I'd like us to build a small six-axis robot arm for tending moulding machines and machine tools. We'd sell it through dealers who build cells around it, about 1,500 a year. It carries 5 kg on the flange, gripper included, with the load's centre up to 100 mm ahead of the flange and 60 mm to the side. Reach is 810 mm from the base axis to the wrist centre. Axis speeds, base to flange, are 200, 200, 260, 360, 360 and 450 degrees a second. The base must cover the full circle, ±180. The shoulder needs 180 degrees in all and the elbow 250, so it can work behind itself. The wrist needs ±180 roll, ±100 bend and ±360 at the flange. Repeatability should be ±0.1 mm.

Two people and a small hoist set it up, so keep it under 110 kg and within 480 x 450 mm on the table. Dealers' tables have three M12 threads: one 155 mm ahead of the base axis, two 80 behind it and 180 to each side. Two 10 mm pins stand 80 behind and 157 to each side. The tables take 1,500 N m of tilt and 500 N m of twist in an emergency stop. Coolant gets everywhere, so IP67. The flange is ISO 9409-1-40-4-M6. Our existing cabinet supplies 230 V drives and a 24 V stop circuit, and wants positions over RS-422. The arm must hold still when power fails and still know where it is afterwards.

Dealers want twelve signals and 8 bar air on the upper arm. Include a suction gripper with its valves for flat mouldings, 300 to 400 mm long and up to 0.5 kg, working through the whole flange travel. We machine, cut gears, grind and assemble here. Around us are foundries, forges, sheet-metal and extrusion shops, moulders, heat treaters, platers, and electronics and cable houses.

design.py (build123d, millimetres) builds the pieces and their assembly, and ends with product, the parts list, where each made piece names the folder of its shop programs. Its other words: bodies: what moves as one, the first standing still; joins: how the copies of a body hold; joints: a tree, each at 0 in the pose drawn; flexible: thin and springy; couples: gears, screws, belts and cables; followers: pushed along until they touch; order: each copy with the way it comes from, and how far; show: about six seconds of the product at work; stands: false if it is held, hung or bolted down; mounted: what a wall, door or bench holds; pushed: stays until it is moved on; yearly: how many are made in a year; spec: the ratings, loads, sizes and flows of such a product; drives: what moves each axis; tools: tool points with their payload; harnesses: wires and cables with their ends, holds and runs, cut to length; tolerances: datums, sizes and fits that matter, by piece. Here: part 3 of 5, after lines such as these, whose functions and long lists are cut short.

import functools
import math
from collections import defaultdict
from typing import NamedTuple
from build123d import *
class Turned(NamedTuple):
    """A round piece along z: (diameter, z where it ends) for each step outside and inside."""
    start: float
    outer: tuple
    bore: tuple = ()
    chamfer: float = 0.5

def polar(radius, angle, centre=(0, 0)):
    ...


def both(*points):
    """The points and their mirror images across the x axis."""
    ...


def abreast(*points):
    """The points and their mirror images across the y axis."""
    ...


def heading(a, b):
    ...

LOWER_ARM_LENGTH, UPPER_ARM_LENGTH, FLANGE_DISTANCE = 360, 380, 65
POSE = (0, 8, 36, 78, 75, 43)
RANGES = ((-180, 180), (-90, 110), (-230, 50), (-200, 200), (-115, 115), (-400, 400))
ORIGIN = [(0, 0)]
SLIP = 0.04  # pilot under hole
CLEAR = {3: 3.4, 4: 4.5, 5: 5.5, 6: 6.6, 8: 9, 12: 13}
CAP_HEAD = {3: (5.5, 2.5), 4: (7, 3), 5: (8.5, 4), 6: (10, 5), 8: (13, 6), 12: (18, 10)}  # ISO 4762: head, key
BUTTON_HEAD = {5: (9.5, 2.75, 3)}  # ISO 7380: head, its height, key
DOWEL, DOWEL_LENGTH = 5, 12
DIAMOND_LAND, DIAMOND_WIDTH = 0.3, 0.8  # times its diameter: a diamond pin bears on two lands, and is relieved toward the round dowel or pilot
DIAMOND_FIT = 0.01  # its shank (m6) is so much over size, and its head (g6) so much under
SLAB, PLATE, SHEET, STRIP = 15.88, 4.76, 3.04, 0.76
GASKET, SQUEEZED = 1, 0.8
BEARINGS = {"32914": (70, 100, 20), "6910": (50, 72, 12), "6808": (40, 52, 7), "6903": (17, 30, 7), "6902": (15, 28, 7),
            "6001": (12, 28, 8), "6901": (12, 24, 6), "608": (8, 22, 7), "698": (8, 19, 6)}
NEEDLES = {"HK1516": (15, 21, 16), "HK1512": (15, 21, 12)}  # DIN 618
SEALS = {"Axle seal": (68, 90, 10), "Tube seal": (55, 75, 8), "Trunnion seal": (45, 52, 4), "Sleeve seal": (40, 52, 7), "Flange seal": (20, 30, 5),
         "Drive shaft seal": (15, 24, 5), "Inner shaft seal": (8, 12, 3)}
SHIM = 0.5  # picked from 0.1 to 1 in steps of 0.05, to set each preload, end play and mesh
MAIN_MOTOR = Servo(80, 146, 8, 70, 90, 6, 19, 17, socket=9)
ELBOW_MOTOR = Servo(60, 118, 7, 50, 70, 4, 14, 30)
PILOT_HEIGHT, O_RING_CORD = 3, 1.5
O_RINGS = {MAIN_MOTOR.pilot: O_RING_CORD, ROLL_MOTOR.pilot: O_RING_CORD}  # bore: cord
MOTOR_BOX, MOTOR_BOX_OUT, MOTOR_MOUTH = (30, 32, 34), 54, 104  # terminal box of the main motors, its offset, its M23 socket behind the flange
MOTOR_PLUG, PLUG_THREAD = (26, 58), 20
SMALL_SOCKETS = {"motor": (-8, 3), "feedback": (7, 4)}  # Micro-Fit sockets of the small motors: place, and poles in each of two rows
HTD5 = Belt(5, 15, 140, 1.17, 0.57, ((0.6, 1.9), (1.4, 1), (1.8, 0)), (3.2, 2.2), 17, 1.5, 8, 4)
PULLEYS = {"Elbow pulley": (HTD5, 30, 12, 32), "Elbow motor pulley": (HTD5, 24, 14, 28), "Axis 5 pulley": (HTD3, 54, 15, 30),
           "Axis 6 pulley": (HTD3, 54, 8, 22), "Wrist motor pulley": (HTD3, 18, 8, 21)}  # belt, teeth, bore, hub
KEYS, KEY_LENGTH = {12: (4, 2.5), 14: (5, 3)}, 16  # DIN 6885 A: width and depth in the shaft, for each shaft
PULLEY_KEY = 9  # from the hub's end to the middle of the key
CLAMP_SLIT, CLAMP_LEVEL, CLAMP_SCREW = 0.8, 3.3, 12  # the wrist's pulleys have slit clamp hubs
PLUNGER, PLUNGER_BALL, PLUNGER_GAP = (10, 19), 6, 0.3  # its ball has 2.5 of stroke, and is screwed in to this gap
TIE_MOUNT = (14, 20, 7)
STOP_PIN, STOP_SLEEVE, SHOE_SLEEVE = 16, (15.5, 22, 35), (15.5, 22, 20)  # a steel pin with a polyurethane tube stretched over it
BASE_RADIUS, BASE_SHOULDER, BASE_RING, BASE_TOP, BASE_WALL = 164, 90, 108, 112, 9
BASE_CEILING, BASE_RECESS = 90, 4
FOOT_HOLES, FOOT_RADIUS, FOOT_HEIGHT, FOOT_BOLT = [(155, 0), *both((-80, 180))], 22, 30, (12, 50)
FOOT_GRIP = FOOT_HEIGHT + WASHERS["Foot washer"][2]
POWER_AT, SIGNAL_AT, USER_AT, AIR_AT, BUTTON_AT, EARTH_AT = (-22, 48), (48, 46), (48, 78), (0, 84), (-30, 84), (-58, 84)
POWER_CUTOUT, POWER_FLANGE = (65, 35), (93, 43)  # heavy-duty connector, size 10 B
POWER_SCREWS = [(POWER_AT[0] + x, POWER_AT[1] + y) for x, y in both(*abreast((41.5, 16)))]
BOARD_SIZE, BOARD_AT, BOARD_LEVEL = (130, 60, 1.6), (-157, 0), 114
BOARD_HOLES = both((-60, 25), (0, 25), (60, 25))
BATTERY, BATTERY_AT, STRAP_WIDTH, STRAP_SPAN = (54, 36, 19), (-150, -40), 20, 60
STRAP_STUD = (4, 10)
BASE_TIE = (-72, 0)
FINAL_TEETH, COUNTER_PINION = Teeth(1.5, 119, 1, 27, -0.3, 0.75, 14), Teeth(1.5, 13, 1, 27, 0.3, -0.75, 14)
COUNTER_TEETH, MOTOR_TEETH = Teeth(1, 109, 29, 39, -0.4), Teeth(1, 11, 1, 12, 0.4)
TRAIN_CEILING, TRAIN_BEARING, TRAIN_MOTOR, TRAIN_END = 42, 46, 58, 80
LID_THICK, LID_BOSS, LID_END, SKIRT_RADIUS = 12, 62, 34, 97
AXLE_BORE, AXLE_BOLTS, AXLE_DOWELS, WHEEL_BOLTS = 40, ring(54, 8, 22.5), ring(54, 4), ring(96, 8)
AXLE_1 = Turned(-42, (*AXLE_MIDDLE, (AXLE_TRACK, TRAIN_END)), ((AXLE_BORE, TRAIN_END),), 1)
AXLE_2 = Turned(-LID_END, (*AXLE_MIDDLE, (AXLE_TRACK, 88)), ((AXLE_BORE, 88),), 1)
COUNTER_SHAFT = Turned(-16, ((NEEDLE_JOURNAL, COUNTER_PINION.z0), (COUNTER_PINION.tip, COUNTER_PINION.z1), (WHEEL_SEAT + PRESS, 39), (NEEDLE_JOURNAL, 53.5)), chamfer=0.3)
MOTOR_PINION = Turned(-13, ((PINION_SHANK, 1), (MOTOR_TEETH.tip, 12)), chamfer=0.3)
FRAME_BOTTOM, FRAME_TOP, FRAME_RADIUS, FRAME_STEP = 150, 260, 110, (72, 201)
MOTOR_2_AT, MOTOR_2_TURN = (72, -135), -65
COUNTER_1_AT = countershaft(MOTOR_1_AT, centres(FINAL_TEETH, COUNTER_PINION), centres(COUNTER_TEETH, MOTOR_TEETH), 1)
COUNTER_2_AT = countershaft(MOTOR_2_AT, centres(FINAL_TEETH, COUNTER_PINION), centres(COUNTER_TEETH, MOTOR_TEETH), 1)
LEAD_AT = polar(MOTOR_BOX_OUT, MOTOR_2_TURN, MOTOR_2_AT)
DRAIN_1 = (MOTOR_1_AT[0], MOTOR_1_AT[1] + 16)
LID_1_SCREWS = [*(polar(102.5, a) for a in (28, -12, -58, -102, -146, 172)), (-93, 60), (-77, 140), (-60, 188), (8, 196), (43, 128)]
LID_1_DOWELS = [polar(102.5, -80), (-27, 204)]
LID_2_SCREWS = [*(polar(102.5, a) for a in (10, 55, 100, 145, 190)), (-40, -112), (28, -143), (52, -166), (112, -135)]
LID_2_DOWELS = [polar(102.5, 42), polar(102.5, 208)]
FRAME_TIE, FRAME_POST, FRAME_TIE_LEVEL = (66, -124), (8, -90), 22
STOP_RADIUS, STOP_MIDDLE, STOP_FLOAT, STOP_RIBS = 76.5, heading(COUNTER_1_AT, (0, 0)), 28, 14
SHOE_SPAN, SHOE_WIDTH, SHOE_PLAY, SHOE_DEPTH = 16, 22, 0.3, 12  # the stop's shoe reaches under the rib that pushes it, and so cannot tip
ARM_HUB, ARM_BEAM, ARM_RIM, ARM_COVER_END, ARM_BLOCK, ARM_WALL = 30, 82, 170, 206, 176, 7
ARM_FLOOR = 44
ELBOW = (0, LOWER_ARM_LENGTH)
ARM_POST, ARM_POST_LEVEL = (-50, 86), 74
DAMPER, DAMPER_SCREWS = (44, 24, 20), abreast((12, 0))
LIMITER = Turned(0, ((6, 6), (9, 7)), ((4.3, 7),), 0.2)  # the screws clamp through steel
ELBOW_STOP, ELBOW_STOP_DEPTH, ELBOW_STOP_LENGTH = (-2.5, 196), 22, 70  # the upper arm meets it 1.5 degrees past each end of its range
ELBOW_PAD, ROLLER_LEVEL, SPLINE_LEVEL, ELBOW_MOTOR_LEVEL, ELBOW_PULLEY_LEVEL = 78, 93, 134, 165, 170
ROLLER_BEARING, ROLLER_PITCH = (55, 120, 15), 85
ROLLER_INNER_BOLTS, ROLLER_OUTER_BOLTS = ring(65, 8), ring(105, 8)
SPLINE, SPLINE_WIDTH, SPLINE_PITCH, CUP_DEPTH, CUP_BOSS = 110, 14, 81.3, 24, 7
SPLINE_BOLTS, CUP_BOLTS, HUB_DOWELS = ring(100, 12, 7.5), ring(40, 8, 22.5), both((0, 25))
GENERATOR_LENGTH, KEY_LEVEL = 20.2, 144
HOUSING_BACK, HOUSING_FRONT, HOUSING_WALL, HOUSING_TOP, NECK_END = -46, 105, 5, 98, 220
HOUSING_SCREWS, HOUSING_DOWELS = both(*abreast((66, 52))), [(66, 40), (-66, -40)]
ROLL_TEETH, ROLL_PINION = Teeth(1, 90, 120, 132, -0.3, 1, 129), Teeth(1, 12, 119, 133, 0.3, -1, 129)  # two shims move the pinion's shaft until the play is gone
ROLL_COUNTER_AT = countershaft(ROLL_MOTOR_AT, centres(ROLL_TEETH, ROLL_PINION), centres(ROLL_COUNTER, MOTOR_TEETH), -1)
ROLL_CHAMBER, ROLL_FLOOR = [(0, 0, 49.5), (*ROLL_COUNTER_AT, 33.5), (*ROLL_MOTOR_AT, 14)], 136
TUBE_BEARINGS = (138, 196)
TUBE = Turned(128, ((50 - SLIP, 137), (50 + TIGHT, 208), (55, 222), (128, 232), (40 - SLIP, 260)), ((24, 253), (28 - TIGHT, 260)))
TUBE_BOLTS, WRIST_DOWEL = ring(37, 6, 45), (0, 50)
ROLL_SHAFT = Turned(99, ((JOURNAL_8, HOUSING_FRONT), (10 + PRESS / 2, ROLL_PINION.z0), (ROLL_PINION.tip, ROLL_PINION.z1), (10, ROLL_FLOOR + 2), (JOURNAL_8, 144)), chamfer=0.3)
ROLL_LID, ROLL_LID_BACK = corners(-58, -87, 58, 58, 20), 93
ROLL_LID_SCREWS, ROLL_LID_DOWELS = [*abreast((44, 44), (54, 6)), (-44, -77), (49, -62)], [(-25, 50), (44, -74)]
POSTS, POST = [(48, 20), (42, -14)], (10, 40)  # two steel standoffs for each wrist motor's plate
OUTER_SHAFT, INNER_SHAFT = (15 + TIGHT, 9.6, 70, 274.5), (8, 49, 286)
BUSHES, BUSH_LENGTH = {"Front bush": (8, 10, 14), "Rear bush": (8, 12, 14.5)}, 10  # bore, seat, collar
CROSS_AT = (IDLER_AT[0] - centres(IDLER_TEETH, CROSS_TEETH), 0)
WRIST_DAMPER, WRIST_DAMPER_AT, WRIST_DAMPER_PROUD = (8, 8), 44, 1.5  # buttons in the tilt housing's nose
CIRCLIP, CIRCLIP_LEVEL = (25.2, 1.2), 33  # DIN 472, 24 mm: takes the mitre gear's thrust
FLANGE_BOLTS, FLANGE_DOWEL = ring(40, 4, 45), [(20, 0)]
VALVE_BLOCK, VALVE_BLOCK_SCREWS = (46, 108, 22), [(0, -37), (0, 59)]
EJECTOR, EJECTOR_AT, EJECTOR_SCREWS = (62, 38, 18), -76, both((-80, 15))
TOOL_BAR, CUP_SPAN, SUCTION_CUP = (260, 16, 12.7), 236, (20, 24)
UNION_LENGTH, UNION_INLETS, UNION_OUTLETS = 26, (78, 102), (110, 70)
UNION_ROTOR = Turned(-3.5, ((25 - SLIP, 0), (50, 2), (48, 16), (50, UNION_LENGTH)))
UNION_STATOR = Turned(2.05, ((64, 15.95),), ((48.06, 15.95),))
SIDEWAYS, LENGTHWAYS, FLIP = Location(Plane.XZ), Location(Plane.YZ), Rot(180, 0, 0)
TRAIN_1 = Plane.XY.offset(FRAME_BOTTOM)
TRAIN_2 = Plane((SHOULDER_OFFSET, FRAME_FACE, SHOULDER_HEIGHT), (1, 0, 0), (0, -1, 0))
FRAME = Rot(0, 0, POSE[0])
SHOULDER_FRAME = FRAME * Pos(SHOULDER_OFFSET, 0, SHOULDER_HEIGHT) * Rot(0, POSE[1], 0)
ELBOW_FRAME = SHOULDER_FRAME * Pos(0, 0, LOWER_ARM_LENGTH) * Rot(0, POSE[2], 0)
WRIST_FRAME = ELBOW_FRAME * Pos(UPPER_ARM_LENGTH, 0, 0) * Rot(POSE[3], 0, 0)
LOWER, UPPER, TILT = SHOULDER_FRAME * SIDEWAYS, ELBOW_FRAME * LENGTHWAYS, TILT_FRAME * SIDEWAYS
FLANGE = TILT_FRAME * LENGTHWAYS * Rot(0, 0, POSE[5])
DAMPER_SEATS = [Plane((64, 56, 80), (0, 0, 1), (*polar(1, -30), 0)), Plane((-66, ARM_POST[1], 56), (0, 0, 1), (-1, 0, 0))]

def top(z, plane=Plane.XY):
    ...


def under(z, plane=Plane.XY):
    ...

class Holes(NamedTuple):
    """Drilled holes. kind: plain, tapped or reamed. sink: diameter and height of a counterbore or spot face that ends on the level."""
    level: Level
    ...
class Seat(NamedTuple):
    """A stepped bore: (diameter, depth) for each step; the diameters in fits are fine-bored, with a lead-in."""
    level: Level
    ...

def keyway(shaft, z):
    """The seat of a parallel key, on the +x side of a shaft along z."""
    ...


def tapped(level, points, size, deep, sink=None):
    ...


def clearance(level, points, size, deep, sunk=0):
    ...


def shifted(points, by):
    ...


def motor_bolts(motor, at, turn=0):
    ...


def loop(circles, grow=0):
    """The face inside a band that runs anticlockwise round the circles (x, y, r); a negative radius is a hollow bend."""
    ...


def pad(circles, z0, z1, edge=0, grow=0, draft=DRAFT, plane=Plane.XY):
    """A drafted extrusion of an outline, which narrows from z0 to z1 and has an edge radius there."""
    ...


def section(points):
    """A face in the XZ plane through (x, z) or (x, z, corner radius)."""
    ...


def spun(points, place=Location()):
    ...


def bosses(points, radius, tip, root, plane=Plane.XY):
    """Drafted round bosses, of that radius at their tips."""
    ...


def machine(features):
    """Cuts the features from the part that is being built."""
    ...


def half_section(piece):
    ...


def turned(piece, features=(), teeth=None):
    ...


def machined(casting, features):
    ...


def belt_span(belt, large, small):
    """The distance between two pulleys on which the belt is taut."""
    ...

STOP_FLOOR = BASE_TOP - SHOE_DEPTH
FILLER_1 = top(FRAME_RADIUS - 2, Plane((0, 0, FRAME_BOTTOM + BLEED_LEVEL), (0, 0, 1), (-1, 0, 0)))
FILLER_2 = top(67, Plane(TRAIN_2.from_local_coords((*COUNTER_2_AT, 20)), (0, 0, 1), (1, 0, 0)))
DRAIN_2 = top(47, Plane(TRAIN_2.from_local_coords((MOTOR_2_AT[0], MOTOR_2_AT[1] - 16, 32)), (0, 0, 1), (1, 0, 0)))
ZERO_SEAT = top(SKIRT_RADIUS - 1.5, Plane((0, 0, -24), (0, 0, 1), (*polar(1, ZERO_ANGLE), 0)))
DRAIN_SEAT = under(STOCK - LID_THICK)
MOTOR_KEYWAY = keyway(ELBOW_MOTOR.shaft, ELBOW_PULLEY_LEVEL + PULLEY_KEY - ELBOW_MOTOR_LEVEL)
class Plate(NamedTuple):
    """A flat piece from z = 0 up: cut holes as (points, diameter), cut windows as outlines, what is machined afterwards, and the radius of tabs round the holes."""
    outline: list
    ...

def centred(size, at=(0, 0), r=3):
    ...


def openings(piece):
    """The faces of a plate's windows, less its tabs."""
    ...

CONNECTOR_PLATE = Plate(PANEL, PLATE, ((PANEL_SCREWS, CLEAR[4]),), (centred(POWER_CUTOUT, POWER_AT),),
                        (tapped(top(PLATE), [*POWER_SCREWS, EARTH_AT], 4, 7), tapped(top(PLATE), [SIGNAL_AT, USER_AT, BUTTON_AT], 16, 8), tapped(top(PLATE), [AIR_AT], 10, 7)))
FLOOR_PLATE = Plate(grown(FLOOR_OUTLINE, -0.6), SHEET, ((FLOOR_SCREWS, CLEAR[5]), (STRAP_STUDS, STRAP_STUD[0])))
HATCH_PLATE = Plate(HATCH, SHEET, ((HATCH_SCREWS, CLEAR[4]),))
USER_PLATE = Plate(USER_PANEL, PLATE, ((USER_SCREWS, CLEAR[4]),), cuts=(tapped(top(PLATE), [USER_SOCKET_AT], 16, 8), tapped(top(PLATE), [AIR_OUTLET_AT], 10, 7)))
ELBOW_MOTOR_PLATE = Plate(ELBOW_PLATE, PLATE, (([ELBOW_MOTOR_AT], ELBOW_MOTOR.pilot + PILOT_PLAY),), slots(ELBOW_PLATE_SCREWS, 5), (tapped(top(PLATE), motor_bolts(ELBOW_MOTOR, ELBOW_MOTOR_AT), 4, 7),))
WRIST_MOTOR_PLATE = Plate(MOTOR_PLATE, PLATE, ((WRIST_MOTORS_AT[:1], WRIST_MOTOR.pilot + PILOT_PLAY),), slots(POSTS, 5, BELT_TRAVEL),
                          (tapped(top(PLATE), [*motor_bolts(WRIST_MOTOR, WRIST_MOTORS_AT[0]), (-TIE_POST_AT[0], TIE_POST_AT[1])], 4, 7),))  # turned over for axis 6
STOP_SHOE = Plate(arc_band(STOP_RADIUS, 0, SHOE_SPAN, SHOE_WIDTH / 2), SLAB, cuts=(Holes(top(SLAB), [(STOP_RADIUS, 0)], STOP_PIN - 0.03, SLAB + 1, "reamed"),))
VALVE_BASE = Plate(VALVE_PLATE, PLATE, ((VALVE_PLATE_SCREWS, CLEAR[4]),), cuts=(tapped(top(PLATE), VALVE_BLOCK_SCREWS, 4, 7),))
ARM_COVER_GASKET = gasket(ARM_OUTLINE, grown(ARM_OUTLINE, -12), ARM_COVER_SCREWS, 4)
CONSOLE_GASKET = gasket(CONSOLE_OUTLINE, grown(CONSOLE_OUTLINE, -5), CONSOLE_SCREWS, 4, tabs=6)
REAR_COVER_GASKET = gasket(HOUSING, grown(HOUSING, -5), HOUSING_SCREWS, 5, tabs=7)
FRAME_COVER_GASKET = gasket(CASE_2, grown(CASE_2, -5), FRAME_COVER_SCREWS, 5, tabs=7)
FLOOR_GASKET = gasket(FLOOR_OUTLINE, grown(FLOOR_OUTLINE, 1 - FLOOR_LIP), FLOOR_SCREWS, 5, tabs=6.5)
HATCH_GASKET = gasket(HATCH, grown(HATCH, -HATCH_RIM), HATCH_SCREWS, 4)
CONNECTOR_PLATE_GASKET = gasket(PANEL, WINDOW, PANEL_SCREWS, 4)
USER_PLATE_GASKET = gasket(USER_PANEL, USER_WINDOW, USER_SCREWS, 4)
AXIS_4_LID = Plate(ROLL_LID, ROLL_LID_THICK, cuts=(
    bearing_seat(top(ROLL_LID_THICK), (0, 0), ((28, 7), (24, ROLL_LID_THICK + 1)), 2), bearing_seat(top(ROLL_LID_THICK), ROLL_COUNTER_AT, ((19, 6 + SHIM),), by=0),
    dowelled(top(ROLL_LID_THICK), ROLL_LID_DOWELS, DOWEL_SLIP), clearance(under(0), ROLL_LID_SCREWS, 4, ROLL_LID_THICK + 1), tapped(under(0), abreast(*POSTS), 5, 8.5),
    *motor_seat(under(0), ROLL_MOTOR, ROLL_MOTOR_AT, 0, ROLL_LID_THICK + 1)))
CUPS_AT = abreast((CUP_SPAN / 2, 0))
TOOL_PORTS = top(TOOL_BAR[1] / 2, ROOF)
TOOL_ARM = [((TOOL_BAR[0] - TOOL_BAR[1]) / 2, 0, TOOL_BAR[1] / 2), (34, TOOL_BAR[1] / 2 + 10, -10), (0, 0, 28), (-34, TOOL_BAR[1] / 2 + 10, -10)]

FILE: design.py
GRIPPER_BAR = Plate([(side * x, side * y, r) for side in (1, -1) for x, y, r in TOOL_ARM], TOOL_BAR[2], cuts=(
    clearance(top(6), FLANGE_BOLTS, 6, 7, sunk=7), Holes(top(TOOL_BAR[2]), FLANGE_DOWEL, 6, 14, "reamed"), tapped(top(TOOL_BAR[2]), CUPS_AT, 5, 6),
    tapped(TOOL_PORTS, shifted(CUPS_AT, (0, 5)), 5, 5.5)))


def plate(piece):
    windows = openings(piece)
    with BuildPart() as part:
        with BuildSketch():
            add(loop(piece.outline))
            for window in windows:
                add(window, mode=Mode.SUBTRACT)
            for points, diameter in piece.holes:
                with Locations(*points):
                    Circle(diameter / 2, mode=Mode.SUBTRACT)
        extrude(amount=piece.thick, dir=(0, 0, 1))
        machine(piece.cuts)
    return part.part


def make_connector_plate():
    return plate(CONNECTOR_PLATE)


def make_floor_plate():
    return plate(FLOOR_PLATE)


def make_elbow_motor_plate():
    return plate(ELBOW_MOTOR_PLATE)


def make_wrist_motor_plate():
    return plate(WRIST_MOTOR_PLATE)


def make_stop_shoe():
    return plate(STOP_SHOE)


def make_floor_gasket():
    return plate(FLOOR_GASKET)


def make_valve_plate():
    return plate(VALVE_BASE)


def make_hatch():
    return plate(HATCH_PLATE)


def make_user_plate():
    return plate(USER_PLATE)


def make_arm_cover_gasket():
    return plate(ARM_COVER_GASKET)


def make_console_gasket():
    return plate(CONSOLE_GASKET)


def make_rear_cover_gasket():
    return plate(REAR_COVER_GASKET)


def make_frame_cover_gasket():
    return plate(FRAME_COVER_GASKET)


def make_hatch_gasket():
    return plate(HATCH_GASKET)


def make_connector_plate_gasket():
    return plate(CONNECTOR_PLATE_GASKET)


def make_user_plate_gasket():
    return plate(USER_PLATE_GASKET)


def make_axis_4_lid():
    return plate(AXIS_4_LID)


def make_tool_bar():
    return plate(GRIPPER_BAR)


def make_measurement_board():
    return plate(Plate(centred(BOARD_SIZE), BOARD_SIZE[2], ((BOARD_HOLES, 3.2),)))


ON_FLOOR = (Align.CENTER, Align.CENTER, Align.MIN)
STRAP_BEND, STRAP_INSIDE, STRAP_END = 1.5, BATTERY[1] / 2 - 0.3, STRAP_SPAN / 2 + 7  # its legs spring onto the pack


def make_battery_strap():
    t, x, h = STRIP, STRAP_INSIDE, BATTERY[2]
    lower = [(STRAP_END, 0), (x, 0, STRAP_BEND + t), (x, h, STRAP_BEND)]
    upper = [(x + t, h + t, STRAP_BEND + t), (x + t, t, STRAP_BEND), (STRAP_END, t)]
    mirrored = [(-p[0], *p[1:]) for p in (upper + lower)[::-1]]
    with BuildPart() as strap:
        extrude(section(lower + mirrored + upper), amount=STRAP_WIDTH / 2, both=True)
        with Locations(*abreast((STRAP_SPAN / 2, 0))):
            Hole(CLEAR[4] / 2)
    return strap.part


def make_damper():
    (shank, floor), (head, _) = LIMITER.outer
    with BuildPart() as damper:
        add(pad(centred(DAMPER, r=5), 0, DAMPER[2], 2, draft=3))
        with Locations(*DAMPER_SCREWS):
            add(spun([(0, 0), (shank / 2 + 0.2, 0), (shank / 2 + 0.3, floor), (head / 2 + 0.4, floor), (head / 2 + 0.8, DAMPER[2]), (0, DAMPER[2])]), mode=Mode.SUBTRACT)
        add(bosses(ORIGIN, 4.6, 0, DAMPER[2]), mode=Mode.SUBTRACT)  # room to bulge
    return damper.part


def make_damper_pin():
    with BuildPart() as pin:
        Cylinder(WRIST_DAMPER[0] / 2 + 0.05, WRIST_DAMPER[1], align=ON_FLOOR)
    return pin.part


def make_stop_sleeve():
    return make_ring(*STOP_SLEEVE)


def make_shoe_sleeve():
    return make_ring(*SHOE_SLEEVE)


# ======== Bought pieces


@functools.cache
def make_screw(size, length):
    head, key = CAP_HEAD[size]
    with BuildPart() as screw:
        revolve(section([(0, -length), (0.4 * size, -length), (size / 2, 0.1 * size - length), (size / 2, 0), (head / 2, 0), (head / 2, 0.9 * size), (head / 2 - 0.1 * size, size), (0, size)]), Axis.Z)
        with BuildSketch(Plane.XY.offset(size)):
            RegularPolygon(key / 2, 6, major_radius=False)
        extrude(amount=-0.55 * size, mode=Mode.SUBTRACT)
    return screw.part


def make_button_screw(size, length):
    head, high, key = BUTTON_HEAD[size]
    rim, crown = (head / 2, 0.15 * high), (0.2 * head, high)
    with BuildPart() as screw:
        with BuildSketch(Plane.XZ):
            with BuildLine():
                Polyline(crown, (0, high), (0, -length), (0.4 * size, -length), (size / 2, 0.1 * size - length), (size / 2, 0), (head / 2, 0), rim)
                RadiusArc(crown, rim, head / 2)
            make_face()
        revolve(axis=Axis.Z)
        with BuildSketch(Plane.XY.offset(high)):
            RegularPolygon(key / 2, 6, major_radius=False)
        extrude(amount=-0.6 * high, mode=Mode.SUBTRACT)
    return screw.part


def make_foundation_bolt():
    """It is drawn down to the face of the cell's table, into which it screws"""
    with BuildPart() as bolt:
        add(make_screw(*FOOT_BOLT))
        split(bisect_by=Plane.XY.offset(-FOOT_GRIP))
    return bolt.part


def make_ring(bore, outer, thick):
    return turned(Turned(0, ((outer, thick),), ((bore, thick),), 0))


PINS = {"Dowel": (DOWEL, DOWEL_LENGTH), "Flange dowel": (6, DOWEL_LENGTH), "Axis 1 stop pin": (STOP_PIN, 35), "Axis 3 stop pin": (STOP_PIN, ELBOW_STOP_LENGTH)}
DIAMOND_PINS = {"Diamond pin": DOWEL, "Flange diamond pin": PINS["Flange dowel"][0]}


def make_pin(diameter, length):
    return turned(Turned(0, ((diameter, length),), chamfer=diameter / 10))


def make_diamond_pin(d):
    """Its shank is round; its head has the lands on the y axis."""
    land, crest = d * DIAMOND_LAND / 2, d * math.sqrt(1 - DIAMOND_LAND**2) / 2
    with BuildPart() as pin:
        with BuildSketch(Plane.XZ):
            shank, head, half, lead = (d + DIAMOND_FIT) / 2, (d - DIAMOND_FIT) / 2, DOWEL_LENGTH / 2, d / 10
            Polygon((0, 0), (shank - lead, 0), (shank, lead), (shank, half), (head, half), (head, DOWEL_LENGTH - lead), (head - lead, DOWEL_LENGTH), (0, DOWEL_LENGTH), align=None)
        revolve(axis=Axis.Z)
        with BuildSketch(Plane.XY.offset(DOWEL_LENGTH / 2)), PolarLocations(0, 2):
            Polygon((d * DIAMOND_WIDTH / 2, 0), (land, -crest), (d, -d), (d, d), (land, crest), align=None)
        extrude(amount=DOWEL_LENGTH / 2, mode=Mode.SUBTRACT)
    return pin.part


def make_compression_limiter():
    return turned(LIMITER)


def make_lock_nut():
    with BuildPart() as nut:
        with BuildSketch():
            RegularPolygon(3.5, 6, major_radius=False)
        extrude(amount=3.2)
        Cylinder(3.2, 5, align=ON_FLOOR)
        Hole(STRAP_STUD[0] / 2)
    return nut.part


def make_key(width):
    with BuildPart() as key:
        with BuildSketch():
            SlotOverall(KEY_LENGTH, width)
        extrude(amount=width)
        chamfer(key.faces().filter_by(Axis.Z).edges(), 0.3)
    return key.part


def make_ball_plunger():
    """Its nose lies on z = 0; the ball is drawn pushed in, as it sits."""
    size, length = PLUNGER
    with BuildPart() as plunger:
        revolve(half_section(Turned(-length, ((size, 0),))), Axis.Z)
        with Locations((0, 0, PLUNGER_GAP - PLUNGER_BALL / 2)):
            Sphere(PLUNGER_BALL / 2)
        with Locations((0, 0, -length)):
            Box(1.6, size, 3, mode=Mode.SUBTRACT)
    return plunger.part


def make_circlip():
    outer, thick = CIRCLIP[0] / 2, CIRCLIP[1]
    eyes = abreast((4.6, -9.2))
    with BuildPart() as circlip:
        with BuildSketch():
            Circle(outer)
            with Locations((0, -0.5)):
                Circle(outer - 2.1, mode=Mode.SUBTRACT)
            with Locations(*eyes):
                Circle(2)
                Circle(1, mode=Mode.SUBTRACT)
            Rectangle(5.4, 2 * outer, align=(Align.CENTER, Align.MAX), mode=Mode.SUBTRACT)
        extrude(amount=thick)
    return circlip.part


def make_o_ring(bore):
    with BuildPart() as o_ring:
        Torus((bore + O_RINGS[bore]) / 2, O_RINGS[bore] / 2)
    return o_ring.part


def make_bearing(kind, part):
    """The inner ring carries the rolling elements, drawn as the ring that they sweep."""
    bore, outer, width = BEARINGS[kind]
    pitch, wall = (bore + outer) / 2, (outer - bore) / 2
    sizes = (outer, pitch + 0.4 * wall) if part == "outer" else (pitch - 0.4 * wall, bore)
    play = 0.02 * (part == "outer")
    with BuildPart() as race:
        revolve(half_section(Turned(0, ((sizes[0], width),), ((sizes[1], width),), 0.3 if wall < 10 else 0.8)), Axis.Z)
        with BuildSketch(Plane.XZ), Locations((pitch / 2, width / 2)):
            Circle(0.3 * wall + play)
        revolve(axis=Axis.Z, mode=Mode.SUBTRACT if part == "outer" else Mode.ADD)
    return race.part


def make_taper_bearing(part):
    """The cone's back face lies on z = 0, and the cup lifts off toward +z."""
    bore, outer, width = BEARINGS["32914"]
    cup_width, mouth, slope = 16, outer / 2 - 2, math.tan(math.radians(11))
    front = width - cup_width
    if part == "outer":
        points = [(mouth, front), (outer / 2, front, 0.5), (outer / 2, width, 1), (mouth - slope * cup_width, width)]
    else:
        rollers = [(mouth - 0.02 - slope * along, front + along) for along in (0.5, 14)]
        points = [(bore / 2, 0, 1), (bore / 2 + 8, 0), (bore / 2 + 8, front - 0.5), *rollers, (bore / 2 + 4, width - 3), (bore / 2 + 4, width), (bore / 2, width, 1)]
    with BuildPart() as race:
        revolve(section(points), Axis.Z)
    return race.part


def make_needle_bearing(kind, part):
    """A drawn cup with its lips, or the cage with its 20 needles."""
    bore, outer, width = NEEDLES[kind]
    wall, needle = 1, 2
    middle, room = (bore + needle) / 2, width - 2 * wall
    with BuildPart() as bearing:
        if part == "cup":
            Cylinder(outer / 2, width)
            fillet(bearing.edges().filter_by(GeomType.CIRCLE), 0.8 * wall)
            Cylinder(outer / 2 - wall, room, mode=Mode.SUBTRACT)
            Cylinder(bore / 2 + 0.2 * needle, width, mode=Mode.SUBTRACT)
        else:
            Cylinder(middle + 0.25 * needle, room - 0.2)
            Cylinder(middle - 0.2 * needle, room, mode=Mode.SUBTRACT)
            with PolarLocations(middle, 20):
                Cylinder(needle / 2 - 0.01, room - 0.4 * needle - 0.6)
    return Pos(0, 0, width / 2) * bearing.part


def make_seal(name):
    """The air side lies on z = 0."""
    shaft, outer, width = SEALS[name]
    shape = [(0.93, 0), (1, 0.1), (1, 0.9), (0.93, 1), (0.72, 1), (0.72, 0.28), (0.36, 0.28), (0.36, 0.95), (0.23, 0.95), (0, 0.76), (0, 0.66), (0.2, 0.28), (0.22, 0)]
    with BuildPart() as seal:
        revolve(section([(shaft / 2 + a * (outer - shaft) / 2, b * width) for a, b in shape]), Axis.Z)
    return seal.part


def rotor_steps(motor, gap=0):
    """Resolver rotor, brake disc and magnet drum, with the necks between them."""
    s, n = motor.square, motor.length
    steps = ((0.3, 0.86, 1), (0.15, 0.76, -1), (0.62, 0.73, 1), (0.2, 0.6, -1), (0.45, 0.15, 1))
    return tuple((round(d * s) + 2 * gap, way * gap - round(z * n)) for d, z, way in steps)

def motor_socket(motor):
    """The mouth of a small motor's socket: on the side of the elbow motor, on the back of the others."""
    if motor is ELBOW_MOTOR:
        return Pos(-4, motor.square / 2 + 8, 20 - motor.length) * Rot(-90, 0, 0)
    return Pos(0, -16, -motor.length - 8) * FLIP


def make_motor(motor):
    """The flange lies on z = 0 and the case below it."""
    s, main = motor.square, motor is MAIN_MOTOR
    body = motor.length - (16 if main else 0)
    with BuildPart() as case:
        with BuildSketch():
            Rectangle(s, s)
            Circle(0.655 * s, mode=Mode.INTERSECT)
        extrude(amount=-body)
        with BuildSketch(Plane.XY.offset(-motor.flange)), PolarLocations(motor.circle / 2 + 4, 4, 45):
            Circle(CAP_HEAD[motor.screw][0] / 2 + 5)
        extrude(amount=-body, mode=Mode.SUBTRACT)
        with PolarLocations(motor.circle / 2, 4, 45):
            Hole(CLEAR[motor.screw] / 2)
        Cylinder((motor.pilot - SLIP) / 2, PILOT_HEIGHT, align=ON_FLOOR)
        if main:  # resolver cap and terminal box
            revolve(section([(0, -body), (s / 2 - 2, -body), (s / 2 - 3, -motor.length, 5), (0, -motor.length)]), Axis.Z)
            add(pad(centred((MOTOR_BOX[0] + 6, MOTOR_BOX[1]), (MOTOR_BOX_OUT - 3, 0), 5), -MOTOR_MOUTH, -MOTOR_MOUTH - MOTOR_BOX[2], 3))
            machine([Seat(top(-MOTOR_MOUTH), (MOTOR_BOX_OUT, 0), ((PLUG_THREAD, 10),))])
        else:
            with Locations(motor_socket(motor) * FLIP):
                Box(30, 10, 8, align=ON_FLOOR)
                for x, poles in SMALL_SOCKETS.values():
                    with Locations((x, 0)):
                        Box(3 * poles + 1.2, 7.2, 6.2, align=ON_FLOOR, mode=Mode.SUBTRACT)
        revolve(half_section(Turned(5.7 - motor.length, (*rotor_steps(motor, 0.3), (motor.shaft + 0.06, PILOT_HEIGHT)), chamfer=0)), Axis.Z, mode=Mode.SUBTRACT)
    return case.part


def make_motor_shaft(motor):
    bore = ((0, motor.shaft_length + MOTOR_PINION.start), (motor.socket, motor.shaft_length)) if motor.socket else ()
    return turned(Turned(6 - motor.length, (*rotor_steps(motor), (motor.shaft, motor.shaft_length)), bore, 0.3), [MOTOR_KEYWAY] * (motor is ELBOW_MOTOR))


def pulley_length(belt):
    return belt.hub_length + belt.face + 2 * belt.rim


def clamp_seat(bore):
    """Where the head of a clamp hub's screw bears: the screw crosses the slit on +x."""
    return Plane((bore / 2 + 2.8, bore / 4 + 2.7, CLAMP_LEVEL), (1, 0, 0), (0, 1, 0))


def make_pulley(name):
    belt, count, bore, hub = PULLEYS[name]
    radius = count * belt.pitch / (2 * math.pi) - belt.land
    low, (wide, deep) = belt.hub_length + belt.rim, belt.groove
    steps = ((hub, belt.hub_length), (2 * radius + 5, low), (2 * radius, low + belt.face), (2 * radius + 5, pulley_length(belt)))
    with BuildPart() as pulley:
        revolve(half_section(Turned(0, steps, ((bore + 0.02, pulley_length(belt)),), 0)), Axis.Z)
        with BuildSketch(Plane.XY.offset(low)), PolarLocations(radius, count):
            SlotOverall(2 * deep, wide)
        extrude(amount=belt.face, mode=Mode.SUBTRACT)
        if belt is HTD5:  # keyway, and two set screws that hold it endwise
            width, depth = KEYS[bore]
            Box(bore / 2 + width - depth + 0.3, width, pulley_length(belt), align=(Align.MIN, Align.CENTER, Align.MIN), mode=Mode.SUBTRACT)
            with Locations((0, 0, belt.hub_length / 2)), PolarLocations(0, 2, 0, 180):
                Cylinder(belt.screw / 2, hub, rotation=(0, 90, 0), align=ON_FLOOR, mode=Mode.SUBTRACT)
        else:  # two jaws, cut free of the flange
            seat = clamp_seat(bore)
            Box(hub, CLAMP_SLIT, belt.hub_length, align=(Align.MIN, Align.CENTER, Align.MIN), mode=Mode.SUBTRACT)
            with Locations((0, 0, belt.hub_length)):
                Box(hub, 2 * hub, CLAMP_SLIT, align=(Align.MIN, Align.CENTER, Align.MAX), mode=Mode.SUBTRACT)
            with Locations((seat.origin.X - 3, seat.origin.Y)):
                Box(hub, hub, belt.hub_length, align=Align.MIN, mode=Mode.SUBTRACT)
            machine([clearance(top(0, seat), ORIGIN, belt.screw, seat.origin.Y), Holes(top(0, seat), ORIGIN, belt.screw, hub)])
    return pulley.part


def make_set_screw(size):
    with BuildPart() as screw:
        revolve(half_section(Turned(-size - 1, ((size, 0),), chamfer=0.4)), Axis.Z)
        with BuildSketch():
            RegularPolygon(size / 4, 6, major_radius=False)
        extrude(amount=-size / 2, mode=Mode.SUBTRACT)
    return screw.part


def make_belt(belt, large, small):
    """The large pulley turns about the origin, the small one on +x."""
    r1, r2 = (n * belt.pitch / (2 * math.pi) for n in (large, small))
    path = [(0, 0, r1), (belt_span(belt, large, small), 0, r2)]
    line = loop(path).outer_wire()
    first = line.param_at_point((-r1, 0, 0))
    way = -math.copysign(1, line.tangent_at(first).Y)
    tooth = [(-u, h) for u, h in belt.tooth[::-1]] + list(belt.tooth)
    spots = [((first + (k + u / belt.pitch) / belt.teeth) % 1, h) for k in range(belt.teeth) for u, h in tooth]
    inside = [line.position_at(s) + Vector(0, 0, way).cross(line.tangent_at(s)) * (belt.land + h) for s, h in spots]
    with BuildPart() as band:
        extrude(Face(loop(path, belt.back).outer_wire(), [Wire.make_polygon(inside)]).moved(Pos(0, 0, -belt.width / 2)), amount=belt.width, dir=(0, 0, 1))
    return band.part


def make_roller_bearing(part):
    bore, outer, width = ROLLER_BEARING
    play = 0.03 * (part == "outer")
    with BuildPart() as race:
        sizes = (outer, ROLLER_PITCH + 2) if part == "outer" else (ROLLER_PITCH - 2, bore)
        revolve(half_section(Turned(0, ((sizes[0], width),), ((sizes[1], width),))), Axis.Z)
        with BuildSketch(Plane.XZ), Locations((ROLLER_PITCH / 2, width / 2)):
            Rectangle(5 + play, 5 + play, rotation=45)
        revolve(axis=Axis.Z, mode=Mode.SUBTRACT if part == "outer" else Mode.ADD)
        machine([clearance(under(5.4), ROLLER_OUTER_BOLTS, 5, 10, sunk=6) if part == "outer" else Holes(top(width), ROLLER_INNER_BOLTS, CLEAR[5], width)])
    return race.part


def make_circular_spline():
    return turned(Turned(0, ((SPLINE, SPLINE_WIDTH),), ((SPLINE_PITCH + 0.2, SPLINE_WIDTH),)), [clearance(top(SPLINE_WIDTH), SPLINE_BOLTS, 5, SPLINE_WIDTH)])


def make_flexspline():
    low = -CUP_DEPTH
    cup_wall = Turned(low, ((52, low + 4), (SPLINE_PITCH - 1.6, 0), (SPLINE_PITCH - 0.6, SPLINE_WIDTH)), ((26, low + CUP_BOSS), (SPLINE_PITCH - 3.5, SPLINE_WIDTH)), 0)
    return turned(cup_wall, [clearance(top(low + CUP_BOSS), CUP_BOLTS, 8, CUP_BOSS)])


def make_wave_generator():
    with BuildPart() as generator:
        revolve(half_section(Turned(0, ((SPLINE_PITCH - 3.7, SPLINE_WIDTH - 0.3), (31.4, GENERATOR_LENGTH)), ((14, GENERATOR_LENGTH),))), Axis.Z)
        Box(9.3, KEYS[14][0], GENERATOR_LENGTH, align=(Align.MIN, Align.CENTER, Align.MIN), mode=Mode.SUBTRACT)
    return generator.part


def make_bush(name):
    bore, outer, collar = BUSHES[name]
    return turned(Turned(-BUSH_LENGTH, ((outer, 0), (collar, 1)), ((bore + 0.05, 1),), 0.2))


def make_tie_mount():
    with BuildPart() as mount:
        Box(*TIE_MOUNT, align=ON_FLOOR)
        fillet(mount.edges().filter_by(Axis.Z), 3)
        with Locations(*((0, y, 3.5) for y in (-6.5, 6.5))):
            Box(TIE_MOUNT[0], 4, 1.8, mode=Mode.SUBTRACT)
        machine([clearance(top(2.5), ORIGIN, 4, 3, sunk=5)])
    return mount.part


def make_hexagon(flats, high, thread, thread_length, barrel=None, bore=0, inner=None):
    """A fitting, socket, gland or post: a hexagon on z = 0 with its thread below, a barrel (diameter, z where it ends) above, and another (diameter, length) below the thread."""
    with BuildPart() as fitting:
        with BuildSketch():
            RegularPolygon(flats / 2, 6, major_radius=False)
        extrude(amount=high)
        steps = (*([(inner[0], -thread_length)] if inner else []), (thread, 0.5), *([barrel] if barrel else []))
        revolve(half_section(Turned(-thread_length - (inner[1] if inner else 0), steps)), Axis.Z)
        if bore:
            Hole(bore / 2)
    return fitting.part


def make_motor_standoff():
    return machined(make_hexagon(*POST, 5, 8), [Holes(top(POST[1]), ORIGIN, 5, 10)])


def make_oil_plug():
    with BuildPart() as plug:
        revolve(half_section(Turned(-8, ((10, 0), (14, 3)))), Axis.Z)
        with BuildSketch(Plane.XY.offset(3)):
            RegularPolygon(2.5, 6, major_radius=False)
        extrude(amount=-5, mode=Mode.SUBTRACT)
    return plug.part


def make_motor_plug():
    across, length = MOTOR_PLUG
    return turned(Turned(-8, ((PLUG_THREAD, 0), (across, 18), (across - 3, 42), (across - 5, length)), chamfer=1))


def make_power_socket():
    with BuildPart() as socket:
        add(pad(centred(POWER_FLANGE), 0, 4, draft=0))
        add(pad(centred(POWER_CUTOUT), 4, 26, 1, draft=0))
        add(pad(centred(POWER_CUTOUT), 0, -14, grow=-1, draft=0))
        add(pad(centred(POWER_CUTOUT), 26, 16, grow=-2.5, draft=0), mode=Mode.SUBTRACT)
        with Locations((0, 0, 16)), GridLocations(8, 4.5, 7, 6):
            Hole(1, 5)
        machine([clearance(top(4), shifted(POWER_SCREWS, (-POWER_AT[0], -POWER_AT[1])), 4, 4)])
    return socket.part


VALVE_MIDDLE = (0, (VALVE_BLOCK_SCREWS[0][1] + VALVE_BLOCK_SCREWS[1][1]) / 2)


def make_valve_block():
    wide, long, high = VALVE_BLOCK
    with BuildPart() as block:
        with Locations(VALVE_MIDDLE):
            Box(wide, long, 12, align=ON_FLOOR)
            with GridLocations(15, 0, 3, 1):
                with Locations((0, -27), (0, 34)):
                    Box(14, 20, high - 4, align=ON_FLOOR)
                with Locations((0, 3.5)):
                    Box(14, 39, high, align=ON_FLOOR)
        machine([clearance(top(12), VALVE_BLOCK_SCREWS, 4, 12)])
    return block.part


def make_vacuum_ejector():
    with BuildPart() as block:
        add(pad(centred(EJECTOR, (EJECTOR_AT, 0)), 0, EJECTOR[2] - 5, 1, draft=0))
        with Locations(*both((EJECTOR_AT + 18, 9), (EJECTOR_AT - 20, 9))):
            Cylinder(6, EJECTOR[2] + 3, align=ON_FLOOR)
        machine([clearance(top(EJECTOR[2] - 5), EJECTOR_SCREWS, 3, EJECTOR[2])])
    return block.part


def make_rotary_union_rotor():
    dowels = [Holes(level, FLANGE_DOWEL, 6, DOWEL_LENGTH / 2 + 0.5) for level in (under(0), top(UNION_LENGTH))]
    return turned(UNION_ROTOR, [clearance(top(UNION_LENGTH), FLANGE_BOLTS, 6, UNION_LENGTH), *dowels])


def make_rotary_union_stator():
    """Its torque fork straddles a screw head of the bearing cartridge."""
    with BuildPart() as stator:
        revolve(half_section(UNION_STATOR), Axis.Z)
        with BuildSketch(Plane.XY.offset(3)), Locations(*abreast((4.85, -28.2))):
            Rectangle(4, 5.4)
        extrude(amount=-13.6)
    return stator.part


def make_battery_pack():
    with BuildPart() as pack:
        Box(*BATTERY, align=ON_FLOOR)
        fillet(pack.edges().filter_by(Axis.X), 6)
    return pack.part


def make_suction_cup():
    across, high = SUCTION_CUP
    with BuildPart() as sucker:
        revolve(section([(1, -4), (2.5, -4), (2.5, 0), (6, 0), (6, 10), (9.5, 14), (6, 17), (across / 2, high), (across / 2 - 1.5, high), (1, 17)]), Axis.Z)
    return sucker.part


# ======== Assembly: each copy with its place, its body and its step
# Screws are class 12.9, and go in with a locking compound that also seals their threads. The lids and halves of the oil rooms, the console's foot,
# the elbow hub and the front of the upper arm housing are bedded in flange sealant. Gears run in oil, the elbow's reducer in grease. None of these is drawn
# Dowels (m6), clinch studs, keys (P9), bushes and the rims of seals are drawn without their oversize

PLACES, BODIES, JOINS, JOINTS, COUPLES, BOUGHT = defaultdict(list), defaultdict(list, base=[]), [], [], [], {}
UP, DOWN = (0, 0, 1), (0, 0, -1)
ORANGE = "#e2601a paint"


def spot(place, *point):
    return [round(v, 3) for v in (place * Pos(*point or (0, 0, 0))).position]


def way(place, direction=UP):
    return [round(v, 6) for v in (place * Pos(*direction)).position - place.position]


def copy(piece, body, place):
    PLACES[piece].append(place)
    BODIES[body].append(name := f"{piece}-{len(PLACES[piece])}")
    return name


def press(a, b):
    JOINS.append([a, b, "press"])


def hinge(name, on, place, moves=None, **more):
    JOINTS.append({"name": name, "type": "hinge", "on": on, "moves": moves or name, "at": spot(place), "axis": way(place), **more})


def couple(follows, drive, ratio, follower, driver, **more):
    COUPLES.append({"follows": follows, "drive": drive, "ratio": ratio, "between": [follower, driver], **more})


def meshed(at, teeth, mate_at, mate, mate_turn=0):
    """The place of a spur gear, turned so that its teeth fall into its mate's gaps."""
    line = heading(mate_at, at)
    return Pos(*at) * Rot(0, 0, line + 180 + (180 - (mate_turn - line) * mate.count) / teeth.count)


class Bench:
    """The steps of the product, or of a group that is built aside."""

    def __init__(self, name=None):
        self.name, self.steps = name, []

    def put(self, names, place, side=UP, travel=120, **more):
        self.steps.append({"put": names, **({"from": way(place, side), "travel": travel} if self.steps and not more else more)})

    def fit(self, piece, body, place, side=UP, into=None, travel=120, **more):
        self.put([name := copy(piece, body, place)], place, side, travel, **more)
        if into:
            press(name, into)
        return name

    def take(self, group, place, side=UP, travel=200, **more):
        self.steps.append({"group": group.name, "steps": group.steps})
        self.put(["@" + group.name], place, side, travel, **more)

    def screws(self, size, length, body, frame, level, points, **more):
        BOUGHT[piece := f"Screw M{size}x{length}"] = {"bought": f"ISO4762 M{size}x{length}"}
        places = [frame * level.at(p) for p in points]
        self.put([copy(piece, body, place) for place in places], places[0], travel=length + 12, **more)

    def gasket(self, piece, body, frame, level, travel=20):
        """Lays a gasket on a face; gives the frame of a cover that squeezes it."""
        self.fit(piece, body, frame * Location(level.plane.offset(level.z + (level.side * SQUEEZED - GASKET) / 2)), (0, 0, level.side), travel=travel)
        return frame * Pos(level.plane.z_dir * level.side * SQUEEZED)

    def dowels(self, body, frame, level, points, into):
        places = [frame * level.at(p) * Pos(0, 0, -DOWEL_LENGTH / 2) for p in points]
        self.put(names := [copy("Dowel", body, place) for place in places], places[0], travel=20)
        for name in names:
            press(name, into)

    def bearing(self, kind, place, outer_body, inner_body, side=UP, seat=None, shaft=None):
        rings = [copy(f"Bearing {kind} outer ring", outer_body, place), copy(f"Bearing {kind} inner ring", inner_body, place)]
        self.put(rings, place, side)
        for name, mate in zip(rings, (seat, shaft)):
            if mate:
                press(name, mate)
        return rings

    def motor(self, piece, body, rotor, place, shaft_place=None):
        names = [copy(piece, body, place), copy(piece + " shaft", rotor, shaft_place or place)]
        self.put(names, place)
        hinge(rotor, body, place)
        return names

    def needles(self, kind, place, body, side, seat):
        self.put(names := [copy(f"Bearing {kind} {part}", body, place) for part in ("cup", "needles")], place, side)
        press(names[0], seat)

    def key(self, shaft, size, body, place, z):
        self.fit(f"Key {KEYS[size][0]}", body, place * keyway(size, z).level.at((0, z)) * Rot(0, 0, 90), into=shaft, travel=20)

    def pulley(self, piece, body, place, side, shaft):
        belt, _, bore, _ = PULLEYS[piece]
        if belt is HTD5:
            self.key(shaft, bore, body, place, PULLEY_KEY)
        name = self.fit(piece, body, place, side, travel=40)
        if belt is HTD5:
            for turn, over in ((0, KEYS[bore][0] - KEYS[bore][1]), (90, 0)):
                self.fit(f"Set screw M{belt.screw}", body, place * Rot(0, 0, turn) * Pos(bore / 2 + over + belt.screw + 1, 0, belt.hub_length / 2) * Rot(0, 90, 0), travel=12)
        else:
            self.screws(belt.screw, CLAMP_SCREW, body, place, top(0, clamp_seat(bore)), ORIGIN)
            JOINS.append([name, shaft, "clamp"])
        return name


def geared_motor(bench, axis, piece, motor, body, frame, level, at, turn, wheel, wheel_at, wheel_teeth):
    """A motor with its pinion and O-ring, in mesh with an intermediate wheel."""
    unit, rotor = Bench(f"motor {axis}"), f"motor {axis}"
    facing = Pos(0, 0, level.z) * (FLIP if level.side > 0 else Location())
    place = frame * Pos(*at) * Rot(0, 0, turn) * facing
    spin = frame * meshed(at, MOTOR_TEETH, wheel_at, wheel_teeth) * facing
    names = unit.motor(piece, body, rotor, place, spin)
    pinion = unit.fit("Motor pinion", rotor, spin * Pos(0, 0, motor.shaft_length), into=names[1])  # the motor's maker presses it into the bare rotor
    bench.fit(f"O-ring {motor.pilot}", body, place * Pos(0, 0, 0.4 * O_RING_CORD), DOWN, travel=30)
    bench.take(unit, place, DOWN, 60)
    bench.screws(motor.screw, 16 if motor is MAIN_MOTOR else 12, body, place, under(-motor.flange), motor_bolts(motor, (0, 0)))
    couple(rotor, f"intermediate {axis}", level.side * wheel_teeth.count / MOTOR_TEETH.count, pinion, wheel)
    return names, place


def gear_train(bench, axis, frame, output, counter, screws, dowels):
    """Bearings, seals, intermediate gear, hollow axle and lid of axis 1 or 2."""
    body, housing, seat = f"intermediate {axis}", "Gear housing-1", frame * Pos(*counter)
    turn = -POSE[axis - 1]
    spin, far_seal, cones = frame * Rot(0, 0, turn), frame * Pos(0, 0, TRAIN_END - 2) * FLIP, (frame * Pos(0, 0, TRAIN_BEARING), frame * FLIP)
    if axis == 1:
        bench.fit("Axle seal", "frame", far_seal, into=housing)
    bench.fit("Bearing 32914 outer ring", "frame", cones[0], DOWN, housing)
    bench.needles("HK1512", seat * Pos(0, 0, TRAIN_CEILING), "frame", DOWN, housing)
    hollow = Bench(f"axle {axis}")
    axle = hollow.fit(f"Axis {axis} axle", output, spin)
    final = hollow.fit("Final wheel", output, spin)
    hollow.screws(8, 16, output, spin, top(18), WHEEL_BOLTS)
    for place in cones:
        hollow.fit("Bearing 32914 inner ring", output, place, into=axle)
    hollow.dowels(output, spin, under(AXLE_1.start) if axis == 1 else top(AXLE_2.outer[-1][1]), AXLE_DOWELS, axle)
    gears = Bench(f"intermediate gear {axis}")
    shaft = gears.fit("Intermediate shaft", body, frame * meshed(counter, COUNTER_PINION, (0, 0), FINAL_TEETH, turn))
    wheel = gears.fit("Intermediate wheel", body, seat, into=shaft)
    hollow.take(gears, frame, (*polar(1, heading((0, 0), counter)), 0), 80)  # tapered teeth mesh from the side, and go in together
    bench.take(hollow, frame, DOWN)
    cover = Bench(f"lid {axis}")
    lid = cover.fit(f"Axis {axis} lid", "frame", frame)
    cover.fit("Axle shim", "frame", frame * Pos(0, 0, -BEARINGS["32914"][2] - SHIM))
    cover.fit("Bearing 32914 outer ring", "frame", cones[1], DOWN, lid)
    cover.needles("HK1516", seat * FLIP, "frame", DOWN, lid)
    bench.dowels("frame", frame, under(0), dowels[:1], housing)
    bench.fit("Diamond pin", "frame", frame * Pos(*dowels[1], DOWEL_LENGTH / 2) * Rot(0, 0, heading(*dowels)) * FLIP, into=housing, travel=20)
    bench.take(cover, frame, DOWN, 60)
    bench.screws(6, 16, "frame", frame, under(-5.5), screws)
    bench.fit("Axle seal", "frame", frame * Pos(0, 0, 1 - LID_END), DOWN, lid, 30)
    if axis == 2:
        bench.fit("Axle seal", "frame", far_seal, DOWN, housing, 30)
    bench.fit("Ball plunger", "frame", seat * Pos(0, 0, COUNTER_SHAFT.start - PLUNGER_GAP), DOWN, travel=30)
    hinge(body, "frame", seat)
    couple(body, f"axis {axis}", FINAL_TEETH.count / COUNTER_PINION.count, shaft, final, **({"planet": True} if axis == 1 else {}))
    return wheel


def tie_mount(bench, body, frame, level, point, turn):
    place = frame * level.at(point) * Rot(0, 0, turn)
    name = bench.fit("Tie mount", body, place, travel=20)
    bench.screws(4, 10, body, place, top(2.5), ORIGIN)
    return name, place


LINKS = ("base", "frame", "lower arm", "upper arm", "wrist", "tilt housing", "tool flange")
ACROSS = Rot(-90, 0, 0)
AXES = (Pos(0, 0, FRAME_BOTTOM), SHOULDER_FRAME * ACROSS, ELBOW_FRAME * ACROSS, WRIST_FRAME * LENGTHWAYS, WRIST_FRAME * ACROSS, FLANGE * Pos(0, 0, FLANGE_DISTANCE))
for n, place in enumerate(AXES):
    hinge(f"axis {n + 1}", LINKS[n], place, LINKS[n + 1], range=[end - POSE[n] for end in RANGES[n]])

# ---- Base, and the gearbox of axes 1 and 2
line, WORLD = Bench(), Location()
line.fit("Base", "base", WORLD)
stop, IN_ARC = Bench("floating stop"), Pos(0, 0, STOP_FLOOR) * Rot(0, 0, STOP_MIDDLE)
stop_pin = stop.fit("Axis 1 stop pin", "floating stop", IN_ARC * Pos(STOP_RADIUS, 0, 1), into=stop.fit("Stop shoe", "floating stop", IN_ARC))
stop.fit("Shoe sleeve", "floating stop", IN_ARC * Pos(STOP_RADIUS, 0, SLAB), into=stop_pin)
line.take(stop, WORLD, travel=40)
hinge("floating stop", "base", Pos(0, 0, BASE_TOP - SHOE_DEPTH / 2), range=[-STOP_FLOAT, STOP_FLOAT])  # the shoe slides in an arc about axis 1
BASE_HOLD = tie_mount(line, "base", WORLD, under(BASE_CEILING - 8), BASE_TIE, -90)
gearbox, ONE, TWO = Bench("gearbox"), FRAME * Location(TRAIN_1), FRAME * Location(TRAIN_2)
gearbox.fit("Gear housing", "frame", FRAME)
wheel_1 = gear_train(gearbox, 1, ONE, "base", COUNTER_1_AT, LID_1_SCREWS, LID_1_DOWELS)
wheel_2 = gear_train(gearbox, 2, TWO, "lower arm", COUNTER_2_AT, LID_2_SCREWS, LID_2_DOWELS)
gearbox.screws(6, 6, "frame", ONE, ZERO_SEAT, ORIGIN)
for filler in (FILLER_1, FILLER_2, DRAIN_2):
    gearbox.fit("Oil plug", "frame", FRAME * filler.at((0, 0)))
gearbox.fit("Oil plug", "frame", ONE * DRAIN_SEAT.at(DRAIN_1))
gearbox.fit("Cable gland", "frame", TWO * top(TRAIN_MOTOR - 2).at(LEAD_AT))
FRAME_HOLD = tie_mount(gearbox, "frame", TWO, under(-FRAME_TIE_LEVEL), FRAME_TIE, -20)
frame_post = gearbox.fit("Tie post", "frame", TWO * under(-FRAME_TIE_LEVEL).at(FRAME_POST))
line.take(gearbox, WORLD)
line.screws(8, 30, "base", WORLD, under(BASE_CEILING + 2), AXLE_BOLTS)
MOTOR_2, MOTOR_2_PLACE = geared_motor(line, 2, "Main motor", MAIN_MOTOR, "frame", TWO, top(TRAIN_MOTOR), MOTOR_2_AT, MOTOR_2_TURN, wheel_2, COUNTER_2_AT, COUNTER_TEETH)

# ---- Lower arm
AT_ELBOW = LOWER * Pos(*ELBOW)
ELBOW_OUT = AT_ELBOW * Rot(0, 0, -POSE[2])
line.fit("Lower arm", "lower arm", LOWER)
line.screws(8, 25, "lower arm", LOWER, top(ARM_FLOOR + 2), AXLE_BOLTS)
arm_post = line.fit("Tie post", "lower arm", LOWER * top(ARM_POST_LEVEL).at(ARM_POST))
for seat in DAMPER_SEATS:
    line.fit("Damper", "lower arm", LOWER * Location(seat), travel=20)
    line.put([copy("Compression limiter", "lower arm", LOWER * top(0, seat).at(p)) for p in DAMPER_SCREWS], LOWER * Location(seat), travel=30)
    line.screws(4, 14, "lower arm", LOWER, top(LIMITER.outer[-1][1], seat), DAMPER_SCREWS)
ON_STOP = LOWER * Pos(*ELBOW_STOP, ARM_BEAM + ELBOW_STOP_DEPTH - ELBOW_STOP_LENGTH)
line.fit("Stop sleeve", "lower arm", ON_STOP, DOWN, line.fit("Axis 3 stop pin", "lower arm", ON_STOP, DOWN, "Lower arm-1"))
line.put([copy("Crossed roller bearing outer ring", "lower arm", AT_ELBOW * Pos(0, 0, ROLLER_LEVEL)),
          copy("Crossed roller bearing inner ring", "upper arm", ELBOW_OUT * Pos(0, 0, ROLLER_LEVEL))], LOWER, DOWN)
line.screws(5, 20, "lower arm", AT_ELBOW, under(ROLLER_LEVEL + 5.4), ROLLER_OUTER_BOLTS)
hub = Bench("elbow hub")
hub.dowels("upper arm", ELBOW_OUT, under(ELBOW_PAD), HUB_DOWELS, hub.fit("Elbow hub", "upper arm", ELBOW_OUT))
line.take(hub, LOWER, DOWN)

# ---- Drive unit of axes 4, 5 and 6
unit, ROLL = Bench("upper arm"), UPPER * Rot(0, 0, POSE[3] - 90)
nose, roll_seat = unit.fit("Axis 4 gearbox", "upper arm", UPPER), UPPER * Pos(*ROLL_COUNTER_AT)
unit.bearing("6910", UPPER * Pos(0, 0, TUBE_BEARINGS[1]), "upper arm", "wrist", UP, nose, "Tubular shaft-1")
unit.fit("Tube seal", "upper arm", UPPER * Pos(0, 0, NECK_END - 1) * FLIP, DOWN, nose)
tube = unit.fit("Tubular shaft", "wrist", ROLL)
unit.bearing("6910", UPPER * Pos(0, 0, TUBE_BEARINGS[0]), "upper arm", "wrist", DOWN, nose, tube)
unit.dowels("wrist", ROLL, top(232), both(WRIST_DOWEL), tube)
unit.fit("Axis 4 mesh shim", "upper arm", roll_seat * Pos(0, 0, ROLL_SHAFT.outer[-1][1]), DOWN)
unit.fit("Tube shim", "wrist", UPPER * Pos(0, 0, TUBE_BEARINGS[0] - SHIM), DOWN)
roll_pair, roll_gear = Bench("gears 4"), Bench("intermediate gear 4")
roll_wheel = roll_pair.fit("Axis 4 wheel", "wrist", ROLL)
roll_shaft = roll_gear.fit("Axis 4 intermediate shaft", "intermediate 4", UPPER * meshed(ROLL_COUNTER_AT, ROLL_PINION, (0, 0), ROLL_TEETH, POSE[3] - 90))
wheel_4 = roll_gear.fit("Axis 4 intermediate wheel", "intermediate 4", roll_seat, DOWN, roll_shaft)
for z, side in ((ROLL_FLOOR + 2, UP), (ROLL_SHAFT.start, DOWN)):
    roll_gear.bearing("698", roll_seat * Pos(0, 0, z), "upper arm", "intermediate 4", side, shaft=roll_shaft)
roll_pair.take(roll_gear, UPPER, (*polar(1, heading((0, 0), ROLL_COUNTER_AT)), 0), 60)  # the gears mesh from the side, and go in together
unit.take(roll_pair, UPPER, DOWN)
unit.screws(4, 12, "wrist", ROLL, under(124), TUBE_BOLTS)
hinge("intermediate 4", "upper arm", roll_seat * Pos(0, 0, HOUSING_FRONT))
couple("intermediate 4", "axis 4", -ROLL_TEETH.count / ROLL_PINION.count, roll_shaft, roll_wheel)
roll_lid = Bench("lid 4")
lid_4 = roll_lid.fit("Axis 4 lid", "upper arm", UPPER * Pos(0, 0, ROLL_LID_BACK))
roll_lid.fit("Axis 4 mesh shim", "upper arm", roll_seat * Pos(0, 0, ROLL_SHAFT.start - SHIM))
roll_lid.bearing("6902", UPPER * Pos(0, 0, HOUSING_FRONT - 7), "upper arm", "drive shaft 5", UP, lid_4)
unit.dowels("upper arm", UPPER, under(HOUSING_FRONT), ROLL_LID_DOWELS + HOUSING_DOWELS, nose)
unit.take(roll_lid, UPPER, DOWN)
unit.screws(4, 20, "upper arm", UPPER, under(ROLL_LID_BACK), ROLL_LID_SCREWS)
APEX = WRIST_FRAME * Pos(CROSS_AT[0], 0, 0) * LENGTHWAYS
hollow, solid = Bench("drive shaft 5"), Bench("drive shaft 6")
shaft_5, shaft_6 = hollow.fit("Axis 5 drive shaft", hollow.name, UPPER), solid.fit("Axis 6 drive shaft", solid.name, UPPER)
hollow.bearing("6902", UPPER * Pos(0, 0, TUBE.bore[0][1]), "wrist", hollow.name, UP, tube, shaft_5)
hollow.fit("Axis 5 pinion shim", hollow.name, UPPER * Pos(0, 0, TUBE.bore[1][1]))
hollow.fit("Axis 5 bevel pinion", hollow.name, APEX, into=shaft_5)
hollow.fit("Inner shaft seal", hollow.name, UPPER * Pos(0, 0, OUTER_SHAFT[2] + BUSH_LENGTH + 0.5), DOWN, shaft_5, 30)  # keeps the wrist's oil off the belts
for bush, place in zip(BUSHES, (Pos(0, 0, OUTER_SHAFT[3]), Pos(0, 0, OUTER_SHAFT[2]) * FLIP)):
    hollow.fit(bush, hollow.name, UPPER * place, into=shaft_5)
solid.fit("Axis 6 bevel pinion", solid.name, APEX, into=shaft_6)
